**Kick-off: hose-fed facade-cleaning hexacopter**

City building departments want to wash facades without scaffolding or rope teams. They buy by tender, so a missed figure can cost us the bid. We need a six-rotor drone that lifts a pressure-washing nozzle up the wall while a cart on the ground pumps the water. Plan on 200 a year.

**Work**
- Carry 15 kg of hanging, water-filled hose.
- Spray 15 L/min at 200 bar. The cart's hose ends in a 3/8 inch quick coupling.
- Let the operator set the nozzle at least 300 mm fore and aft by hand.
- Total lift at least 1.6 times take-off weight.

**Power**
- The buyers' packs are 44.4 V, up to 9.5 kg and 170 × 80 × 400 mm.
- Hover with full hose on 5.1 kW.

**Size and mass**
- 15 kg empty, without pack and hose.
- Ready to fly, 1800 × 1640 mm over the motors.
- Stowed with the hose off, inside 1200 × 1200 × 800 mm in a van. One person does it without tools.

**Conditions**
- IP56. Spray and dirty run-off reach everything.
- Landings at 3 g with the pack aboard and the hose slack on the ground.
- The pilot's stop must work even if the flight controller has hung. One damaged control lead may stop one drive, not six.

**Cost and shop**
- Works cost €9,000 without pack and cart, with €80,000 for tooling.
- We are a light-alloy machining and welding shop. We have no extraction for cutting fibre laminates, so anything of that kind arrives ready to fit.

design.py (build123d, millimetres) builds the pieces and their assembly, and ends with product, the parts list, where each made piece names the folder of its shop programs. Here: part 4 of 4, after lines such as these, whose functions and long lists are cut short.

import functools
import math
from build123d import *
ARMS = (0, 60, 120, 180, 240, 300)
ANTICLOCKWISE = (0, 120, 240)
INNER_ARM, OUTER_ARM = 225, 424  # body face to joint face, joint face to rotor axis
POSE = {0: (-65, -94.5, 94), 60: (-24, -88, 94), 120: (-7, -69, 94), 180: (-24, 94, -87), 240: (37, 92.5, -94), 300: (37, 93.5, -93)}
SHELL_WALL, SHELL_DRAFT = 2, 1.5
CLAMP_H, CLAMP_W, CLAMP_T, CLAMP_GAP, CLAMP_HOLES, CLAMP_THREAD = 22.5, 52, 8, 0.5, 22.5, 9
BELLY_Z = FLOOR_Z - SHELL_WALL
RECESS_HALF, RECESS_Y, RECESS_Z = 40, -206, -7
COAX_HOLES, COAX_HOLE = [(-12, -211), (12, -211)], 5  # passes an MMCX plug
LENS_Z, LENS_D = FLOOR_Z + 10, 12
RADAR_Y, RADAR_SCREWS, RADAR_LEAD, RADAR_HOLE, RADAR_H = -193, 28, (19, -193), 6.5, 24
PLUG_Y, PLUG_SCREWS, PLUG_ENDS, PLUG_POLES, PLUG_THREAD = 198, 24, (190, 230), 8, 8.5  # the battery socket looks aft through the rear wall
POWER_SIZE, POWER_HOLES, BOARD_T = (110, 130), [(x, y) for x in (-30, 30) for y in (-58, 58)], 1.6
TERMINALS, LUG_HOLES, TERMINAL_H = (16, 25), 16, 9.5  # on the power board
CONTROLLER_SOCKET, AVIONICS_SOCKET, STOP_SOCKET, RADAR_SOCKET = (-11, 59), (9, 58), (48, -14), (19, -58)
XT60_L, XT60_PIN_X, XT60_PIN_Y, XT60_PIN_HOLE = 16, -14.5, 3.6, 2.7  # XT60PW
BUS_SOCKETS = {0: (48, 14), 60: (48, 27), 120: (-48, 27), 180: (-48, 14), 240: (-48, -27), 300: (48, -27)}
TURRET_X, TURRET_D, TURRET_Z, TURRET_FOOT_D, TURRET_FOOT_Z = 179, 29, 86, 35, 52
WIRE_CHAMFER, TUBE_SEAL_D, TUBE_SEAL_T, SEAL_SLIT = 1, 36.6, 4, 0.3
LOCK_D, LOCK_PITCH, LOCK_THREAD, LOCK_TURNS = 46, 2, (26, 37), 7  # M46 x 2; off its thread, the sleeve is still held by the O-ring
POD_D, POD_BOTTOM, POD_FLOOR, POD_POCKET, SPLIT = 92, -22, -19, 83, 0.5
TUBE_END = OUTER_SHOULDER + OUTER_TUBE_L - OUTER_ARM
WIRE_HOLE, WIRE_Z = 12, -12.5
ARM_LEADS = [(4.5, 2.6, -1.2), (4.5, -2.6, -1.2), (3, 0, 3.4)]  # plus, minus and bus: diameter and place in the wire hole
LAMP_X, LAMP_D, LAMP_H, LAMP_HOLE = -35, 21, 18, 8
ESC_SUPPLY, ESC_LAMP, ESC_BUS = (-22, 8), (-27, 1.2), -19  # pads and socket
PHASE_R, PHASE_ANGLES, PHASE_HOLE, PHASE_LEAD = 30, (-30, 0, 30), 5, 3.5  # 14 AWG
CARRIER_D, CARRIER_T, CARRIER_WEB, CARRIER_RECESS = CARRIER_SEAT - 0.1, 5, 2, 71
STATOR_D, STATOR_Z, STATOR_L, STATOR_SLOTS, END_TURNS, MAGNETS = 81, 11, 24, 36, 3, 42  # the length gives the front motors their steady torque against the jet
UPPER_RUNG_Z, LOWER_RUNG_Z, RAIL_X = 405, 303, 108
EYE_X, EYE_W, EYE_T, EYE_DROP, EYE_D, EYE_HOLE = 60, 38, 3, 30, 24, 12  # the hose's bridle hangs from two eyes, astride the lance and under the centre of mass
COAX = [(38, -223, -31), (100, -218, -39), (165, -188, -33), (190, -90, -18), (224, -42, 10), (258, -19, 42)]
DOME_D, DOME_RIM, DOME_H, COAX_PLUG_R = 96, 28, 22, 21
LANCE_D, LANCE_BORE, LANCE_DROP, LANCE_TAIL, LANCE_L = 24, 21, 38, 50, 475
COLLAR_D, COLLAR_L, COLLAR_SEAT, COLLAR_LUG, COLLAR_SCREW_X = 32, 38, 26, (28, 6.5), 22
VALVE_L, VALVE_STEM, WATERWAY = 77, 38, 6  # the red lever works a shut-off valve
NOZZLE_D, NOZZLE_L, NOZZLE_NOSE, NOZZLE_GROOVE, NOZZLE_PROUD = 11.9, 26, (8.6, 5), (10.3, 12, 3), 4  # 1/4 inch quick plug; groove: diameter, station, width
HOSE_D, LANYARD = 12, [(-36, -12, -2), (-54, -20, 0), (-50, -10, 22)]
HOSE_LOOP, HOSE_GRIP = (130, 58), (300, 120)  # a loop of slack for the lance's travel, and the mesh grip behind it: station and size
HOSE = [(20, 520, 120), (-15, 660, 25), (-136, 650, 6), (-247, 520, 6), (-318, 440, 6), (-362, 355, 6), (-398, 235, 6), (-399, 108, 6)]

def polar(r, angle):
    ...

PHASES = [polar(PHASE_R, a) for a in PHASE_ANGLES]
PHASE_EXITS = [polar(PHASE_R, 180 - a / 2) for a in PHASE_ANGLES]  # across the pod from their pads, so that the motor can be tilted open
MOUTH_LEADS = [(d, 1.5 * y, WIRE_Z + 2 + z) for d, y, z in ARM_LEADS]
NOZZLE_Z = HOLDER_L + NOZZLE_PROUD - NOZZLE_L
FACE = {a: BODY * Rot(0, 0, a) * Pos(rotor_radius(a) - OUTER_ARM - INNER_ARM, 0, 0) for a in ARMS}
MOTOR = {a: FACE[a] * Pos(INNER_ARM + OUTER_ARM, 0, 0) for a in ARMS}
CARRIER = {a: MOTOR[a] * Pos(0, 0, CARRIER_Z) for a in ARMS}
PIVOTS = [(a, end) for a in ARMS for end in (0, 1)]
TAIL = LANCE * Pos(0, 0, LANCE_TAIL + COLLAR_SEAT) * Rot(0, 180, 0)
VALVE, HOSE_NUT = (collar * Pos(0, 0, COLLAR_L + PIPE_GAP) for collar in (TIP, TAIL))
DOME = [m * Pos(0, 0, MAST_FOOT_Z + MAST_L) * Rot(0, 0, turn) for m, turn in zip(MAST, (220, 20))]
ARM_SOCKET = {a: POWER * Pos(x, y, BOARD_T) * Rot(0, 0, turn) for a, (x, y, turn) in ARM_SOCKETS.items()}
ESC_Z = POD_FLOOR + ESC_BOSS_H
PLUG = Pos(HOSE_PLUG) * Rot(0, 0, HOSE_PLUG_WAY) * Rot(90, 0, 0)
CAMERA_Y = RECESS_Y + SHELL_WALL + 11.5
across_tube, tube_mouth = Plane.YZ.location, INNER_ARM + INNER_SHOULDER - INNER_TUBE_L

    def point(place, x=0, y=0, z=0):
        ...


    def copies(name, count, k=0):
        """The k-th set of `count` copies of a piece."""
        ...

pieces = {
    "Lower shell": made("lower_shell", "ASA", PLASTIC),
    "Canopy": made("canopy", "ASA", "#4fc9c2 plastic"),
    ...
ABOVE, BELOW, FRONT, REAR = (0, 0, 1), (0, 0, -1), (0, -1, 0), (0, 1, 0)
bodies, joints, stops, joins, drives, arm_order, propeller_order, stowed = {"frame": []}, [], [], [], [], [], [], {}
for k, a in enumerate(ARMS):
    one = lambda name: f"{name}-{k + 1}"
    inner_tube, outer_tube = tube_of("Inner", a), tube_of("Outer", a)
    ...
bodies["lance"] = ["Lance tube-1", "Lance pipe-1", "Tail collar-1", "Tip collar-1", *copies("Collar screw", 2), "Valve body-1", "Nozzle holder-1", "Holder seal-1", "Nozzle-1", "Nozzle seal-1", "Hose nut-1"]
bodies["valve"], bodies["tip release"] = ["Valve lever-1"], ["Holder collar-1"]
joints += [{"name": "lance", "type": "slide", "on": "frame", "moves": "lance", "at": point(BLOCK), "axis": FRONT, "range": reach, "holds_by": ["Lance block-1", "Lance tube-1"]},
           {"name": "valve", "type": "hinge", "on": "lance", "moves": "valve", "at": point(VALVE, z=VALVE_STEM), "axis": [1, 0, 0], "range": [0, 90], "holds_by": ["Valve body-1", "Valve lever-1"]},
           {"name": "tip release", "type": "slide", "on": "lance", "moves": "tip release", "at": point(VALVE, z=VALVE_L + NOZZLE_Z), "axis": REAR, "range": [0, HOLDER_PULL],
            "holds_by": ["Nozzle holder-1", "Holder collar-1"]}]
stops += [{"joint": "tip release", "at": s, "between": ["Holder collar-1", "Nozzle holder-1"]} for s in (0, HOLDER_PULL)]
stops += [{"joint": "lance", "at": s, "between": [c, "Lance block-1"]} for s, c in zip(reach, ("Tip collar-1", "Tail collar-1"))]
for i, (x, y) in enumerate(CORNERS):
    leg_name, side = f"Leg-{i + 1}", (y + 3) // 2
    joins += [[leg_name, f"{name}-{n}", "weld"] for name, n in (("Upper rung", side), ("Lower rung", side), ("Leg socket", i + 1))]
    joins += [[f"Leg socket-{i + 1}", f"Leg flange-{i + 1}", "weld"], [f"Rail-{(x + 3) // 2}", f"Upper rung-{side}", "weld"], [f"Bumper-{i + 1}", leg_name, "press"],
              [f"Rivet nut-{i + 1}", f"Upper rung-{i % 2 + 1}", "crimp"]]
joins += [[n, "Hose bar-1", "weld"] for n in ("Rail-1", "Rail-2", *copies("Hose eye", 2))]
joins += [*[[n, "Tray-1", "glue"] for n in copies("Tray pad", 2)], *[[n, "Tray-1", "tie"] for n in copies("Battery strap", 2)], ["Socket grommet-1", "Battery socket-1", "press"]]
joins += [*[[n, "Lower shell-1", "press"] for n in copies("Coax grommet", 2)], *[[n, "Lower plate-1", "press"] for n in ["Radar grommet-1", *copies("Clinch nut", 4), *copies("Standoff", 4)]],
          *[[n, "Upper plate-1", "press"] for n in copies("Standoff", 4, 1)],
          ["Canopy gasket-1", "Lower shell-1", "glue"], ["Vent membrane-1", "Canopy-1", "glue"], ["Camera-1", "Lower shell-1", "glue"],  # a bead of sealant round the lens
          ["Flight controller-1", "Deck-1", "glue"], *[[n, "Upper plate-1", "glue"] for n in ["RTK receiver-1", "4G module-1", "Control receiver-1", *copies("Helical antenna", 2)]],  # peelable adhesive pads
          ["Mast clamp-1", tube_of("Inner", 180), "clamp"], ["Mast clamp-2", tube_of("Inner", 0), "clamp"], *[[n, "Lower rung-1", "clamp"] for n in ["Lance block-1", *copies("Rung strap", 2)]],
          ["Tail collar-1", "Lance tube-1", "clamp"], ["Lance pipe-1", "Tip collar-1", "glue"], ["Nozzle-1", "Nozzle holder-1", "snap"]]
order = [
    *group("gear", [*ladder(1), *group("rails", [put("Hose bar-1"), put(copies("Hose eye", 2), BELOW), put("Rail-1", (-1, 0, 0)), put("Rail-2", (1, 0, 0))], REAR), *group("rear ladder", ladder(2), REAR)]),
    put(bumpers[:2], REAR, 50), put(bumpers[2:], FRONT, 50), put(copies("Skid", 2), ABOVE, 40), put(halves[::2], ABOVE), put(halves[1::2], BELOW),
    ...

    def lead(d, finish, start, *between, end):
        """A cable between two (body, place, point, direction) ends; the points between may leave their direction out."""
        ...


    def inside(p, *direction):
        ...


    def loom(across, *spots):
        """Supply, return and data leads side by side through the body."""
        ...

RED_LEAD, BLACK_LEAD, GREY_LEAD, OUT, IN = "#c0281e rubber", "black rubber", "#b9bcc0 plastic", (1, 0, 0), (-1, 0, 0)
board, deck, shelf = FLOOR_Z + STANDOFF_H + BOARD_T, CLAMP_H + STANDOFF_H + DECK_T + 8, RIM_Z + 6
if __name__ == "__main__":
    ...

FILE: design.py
    # 44.4 V, 115 A in hover at 40 kg, 290 A at full thrust, 360 A peak: a 12S pack with its own protection board (not drawn), 400 A anti-spark socket, two 6 AWG leads with two-hole lugs,
    # two 250 A terminals a pole, power board.
    # Each arm, 19 A in hover, 48 A at full thrust, 60 A peak: 80 A fuse, XT60 plug, two 12 AWG leads through arm and hinge, speed controller, three 14 AWG phase leads.
    # Each speed controller holds its phase current to 35 A steady and 60 A peak by three shunts, trips at 80 A, and reports it; the flight controller sums the six to count the charge.
    # 12 V, 2.5 A (1.6 A drawn), from either of the power board's two fused converters: flight controller, on two contacts a pole; radar, behind its own fuse; the six run lines.
    # 12 V, 0.6 A, from each speed controller's own converter: its gate drivers and its lamp. A four-core lead brings it its run line and the CAN bus (500 kbit/s, a star ended at its middle).
    # 5 V, 2 A, from the flight controller, with the serial lines: RTK receiver and its antennas, 4G module and camera.
    # 5 V, 0.5 A, from a converter on the power board's 12 V, behind its own fuse: control receiver. Its serial line to the flight controller carries no supply.
    # The drives are sensorless and have no brakes. Each runs only while its own run line is high, so a broken or shorted lead stops that drive alone.
    # The transmitter's stop switch sets the control receiver's output, which pulls all six run lines low past the flight controller. Pulling the battery plug isolates the aircraft.
    (loop_y, loop_r), (grip_y, grip_l) = HOSE_LOOP, HOSE_GRIP
    loop = [("frame", Pos(0, loop_y, LOWER_RUNG_Z - LANCE_DROP + loop_r), (4 * k - 8, *polar(loop_r, 90 * k - 90)), (0, *polar(1, 90 * k))) for k in range(5)]
    grip = [("frame", Pos(8, grip_y, 235) * Rot(-20, 0, 0), (0, y, 0), REAR) for y in (0, grip_l)]
    cables = [lead(HOSE_D, BLACK_LEAD, ("lance", HOSE_NUT, (0, 0, 44), ABOVE), *loop, *grip, *[("frame", Pos(), p) for p in HOSE], end=("frame", PLUG, (0, 0, 0), ABOVE))]
    # A mesh grip on the hose and a wire-rope bridle lead the hanging hose's weight into the two eyes; the loop between grip and lance stays slack.
    cables.append(lead(HOSE_D + 2, BLACK_LEAD, grip[0], end=grip[1]))

    for side in (-1, 1):
        eye = Pos(side * EYE_X, 0, UPPER_RUNG_Z - EYE_DROP)
        cables.append(lead(2, "stainless steel", ("frame", eye, (0, 28, -14), (side, -2, 1)), ("frame", eye, (0, 0, -4), (-side, 0, 0)), ("frame", eye, (-2 * side, 28, -14), (0, 2, -1)),
                           end=("frame", grip[0][1], (side * (HOSE_D / 2 + 1), 0, 0), REAR)))
    cables.append(lead(2, RED_LEAD, ("lance", TAIL, (-COLLAR_D / 2, 0, 6), IN), *[("lance", TAIL, p) for p in LANYARD], end=("lance", TAIL, (-COLLAR_D / 2, 0, 30), OUT)))  # the collar's cord loop
    for side, colour in ((1, RED_LEAD), (-1, BLACK_LEAD)):
        cables.append(lead(8, colour, inside((PLUG_POLES * side, PLUG_ENDS[0], 0), FRONT), inside((24 * side, 70, 4), FRONT), end=inside((TERMINALS[0] * side, TERMINALS[1] + 4, board + TERMINAL_H + 4), FRONT)))
    for k, a in enumerate(ARMS):
        arm, bus, pad = f"arm {k + 1}", BUS_SOCKETS[a], ESC_Z + BOARD_T

        def through_arm(n, colour, start, end):
            """The n-th lead, from seal to seal; its waves in both tubes give 35 mm, of which the fold takes up 25."""
            d, y, z = ARM_LEADS[n][0], ARM_LEADS[n][1], WIRE_Z + ARM_LEADS[n][2]
            wave = lambda body, first, count: [(body, FACE[a], (first + 48 * i, y, z + 17 * (i % 2)), OUT) for i in range(count)]
            return lead(d, colour, start, *[("frame", FACE[a], (tube_mouth + x, *MOUTH_LEADS[n][1:]), OUT) for x in (0, TUBE_SEAL_T + 2)], *wave("frame", tube_mouth + 30, 5),
                        ("frame", FACE[a], (INNER_ARM - 20, y, z + 3), OUT), (arm, FACE[a], (INNER_ARM + 20, y, z + 3), OUT), *wave(arm, INNER_ARM + 55, 7),
                        (arm, MOTOR[a], (TUBE_END + 6, y, z), OUT), end=end)

        for n, (side, colour) in enumerate(((1, RED_LEAD), (-1, BLACK_LEAD))):
            cables.append(through_arm(n, colour, ("frame", ARM_SOCKET[a], (XT60_L / 2, XT60_PIN_Y * side, 4.1), OUT), (arm, MOTOR[a], (ESC_SUPPLY[0] + 2, ESC_SUPPLY[1] * side, pad + 2.25), OUT)))
        cables.append(through_arm(2, GREY_LEAD, inside((*bus, board + 4.2), ABOVE), (arm, MOTOR[a], (ESC_BUS - 2.5, 0, pad + 2.2), OUT)))
        cables += [lead(PHASE_LEAD, BLACK_LEAD, (arm, MOTOR[a], (x, y, pad + PHASE_LEAD / 2), (-1, 0, 0.3)), (arm, MOTOR[a], (x - 22, (y + v) / 2, pad + 6.4), IN), (arm, MOTOR[a], (u + 10.5, v, pad + 6.4), IN),
                        (arm, MOTOR[a], (u + 3.1, v, pad + 9.5), (-1, 0, 1)), (arm, CARRIER[a], (u, v, CARRIER_T - 0.8), ABOVE), end=(arm, CARRIER[a], (u, v, STATOR_Z - END_TURNS), ABOVE))
                   for (x, y), (u, v) in zip(PHASES, PHASE_EXITS)]
        cables += [lead(0.8, colour, (arm, MOTOR[a], (LAMP_X, side * ESC_LAMP[1], POD_FLOOR), ABOVE), (arm, MOTOR[a], (LAMP_X + 4.2, side * ESC_LAMP[1], pad + 3.2), OUT),
                        end=(arm, MOTOR[a], (ESC_LAMP[0], side * ESC_LAMP[1], pad), (0.3, 0, -1))) for side, colour in ((1, RED_LEAD), (-1, BLACK_LEAD))]
    cables += [
        *[core for (x, y), high in ((CONTROLLER_SOCKET, 4.2), (AVIONICS_SOCKET, 8)) for core in loom(OUT, [(x, y, board + high), ABOVE], [(x, 52.5, CLAMP_H), (0, -0.1, 1)], [(x, 45.5, deck), (0, -1, 0.8)])],
        lead(2, GREY_LEAD, inside((*STOP_SOCKET, board + 4.2), ABOVE), inside((STOP_SOCKET[0] + 2, -26, CLAMP_H), ABOVE), inside((76, -40, shelf + 2), OUT), end=inside((98, -20.5, shelf), REAR)),  # three cores: the stop, and the receiver's 5 V and return
        *loom(OUT, [(*RADAR_LEAD, BELLY_Z), ABOVE], [(*RADAR_LEAD, 2 - CLAMP_H), ABOVE], [(RADAR_LEAD[0], RADAR_LEAD[1] + 25, 2), REAR], [(RADAR_SOCKET[0], RADAR_SOCKET[1] - 18, 5), REAR],
              [(*RADAR_SOCKET, board + 4.2), BELOW]),
        *loom(ABOVE, [(31.5, -30, deck), OUT], [(50, -55, deck), FRONT], [(32, -80, deck - 2)], [(20, -94.5, shelf + 1), FRONT]),
        *loom(ABOVE, [(31.5, -6, deck), OUT], [(72.5, -6, shelf), OUT])[1:],  # data and return only
        *loom(ABOVE, [(-31.5, -6, deck), IN], [(-72.5, -6, shelf), IN]),
        *loom(ABOVE, [(0, CAMERA_Y + 10, LENS_Z), REAR], [(-22, -160, -5)], [(-50, -125, CLAMP_H)], [(-92, -65, shelf + 3)], [(-98, -20.5, shelf), REAR])]
    for side, dome, (x, y) in zip((-1, 1), DOME, COAX_HOLES):
        cables += [lead(2, BLACK_LEAD, inside((123.5 * side, 0, shelf), (side, 0, 0)), end=inside(((TURRET_X - 8) * side, 0, shelf), (side, 0, 0))),
                   lead(2.5, GREY_LEAD, inside((x, -145.5, shelf + 1), FRONT), inside((x, -180, CLAMP_H), (0, -1, -1)), inside((x, y, RECESS_Z + SHELL_WALL), BELOW),
                        *[inside((u * side, v, w)) for u, v, w in COAX], end=("frame", dome, (COAX_PLUG_R, 0, -28), ABOVE))]

    spread = {f"blade {ARMS.index(a) + 1}{'ab'[end]}": -POSE[a][1 + end] for a, end in PIVOTS}
    spin = lambda turns, more={}: {f"rotor {k + 1}": 360 * turns * (1 if a in ANTICLOCKWISE else -1) + more.get(a, 0) for k, a in enumerate(ARMS)}
    every = lambda joint, value: {f"{joint} {k + 1}": value for k in range(len(ARMS))}
    product = {
        "name": "MC15 facade-cleaning hexacopter", "yearly": 200, "balances": True,
        "pieces": pieces, "bodies": bodies, "joins": joins, "joints": joints, "stops": stops, "drives": drives, "cables": cables, "order": order,
        "tools": [{"on": "Hose bar-1", "at": [0, 0, UPPER_RUNG_Z - EYE_DROP], "payload_kg": 15}],  # the payload is the hanging supply hose
        "show": [{"move": spread, "seconds": 0.8}, {"light": True, "seconds": 0.2}, {"move": {**spin(1), "lance": 200}, "seconds": 0.8}, {"move": spin(7), "seconds": 2.2, "steady": True},
                 {"move": {**spin(8, stowed), **dict.fromkeys(spread, 0), "lance": 0, "valve": 90}, "seconds": 1}, {"move": every("lock", 360 * LOCK_TURNS), "seconds": 0.6},
                 {"move": every("fold", 90), "seconds": 1.2}],
        "carries": [{"on": ["Tray-1"], "newtons": 95}, {"on": copies("Hose eye", 2), "newtons": 150}],
        "spec": {"grams": 15000, "size": [1800, 1640, None], "volts": 44.4, "watts": 5100, "ip": 56,
                 "loads": [{"on": "Hub-1", "newtons": 120, "way": ABOVE}, {"on": "Nozzle holder-1", "newtons": 50, "way": REAR}, {"in": "Nozzle holder-1", "bar": 200}],
                 "flows": [{"of": "water", "bar": 200, "in": point(HOSE_NUT, z=42), "out": point(VALVE, z=VALVE_L + NOZZLE_Z + NOZZLE_L - 8), "open": {"valve": 0}, "shut": {"valve": 90}, "bore": 5}]},
    }
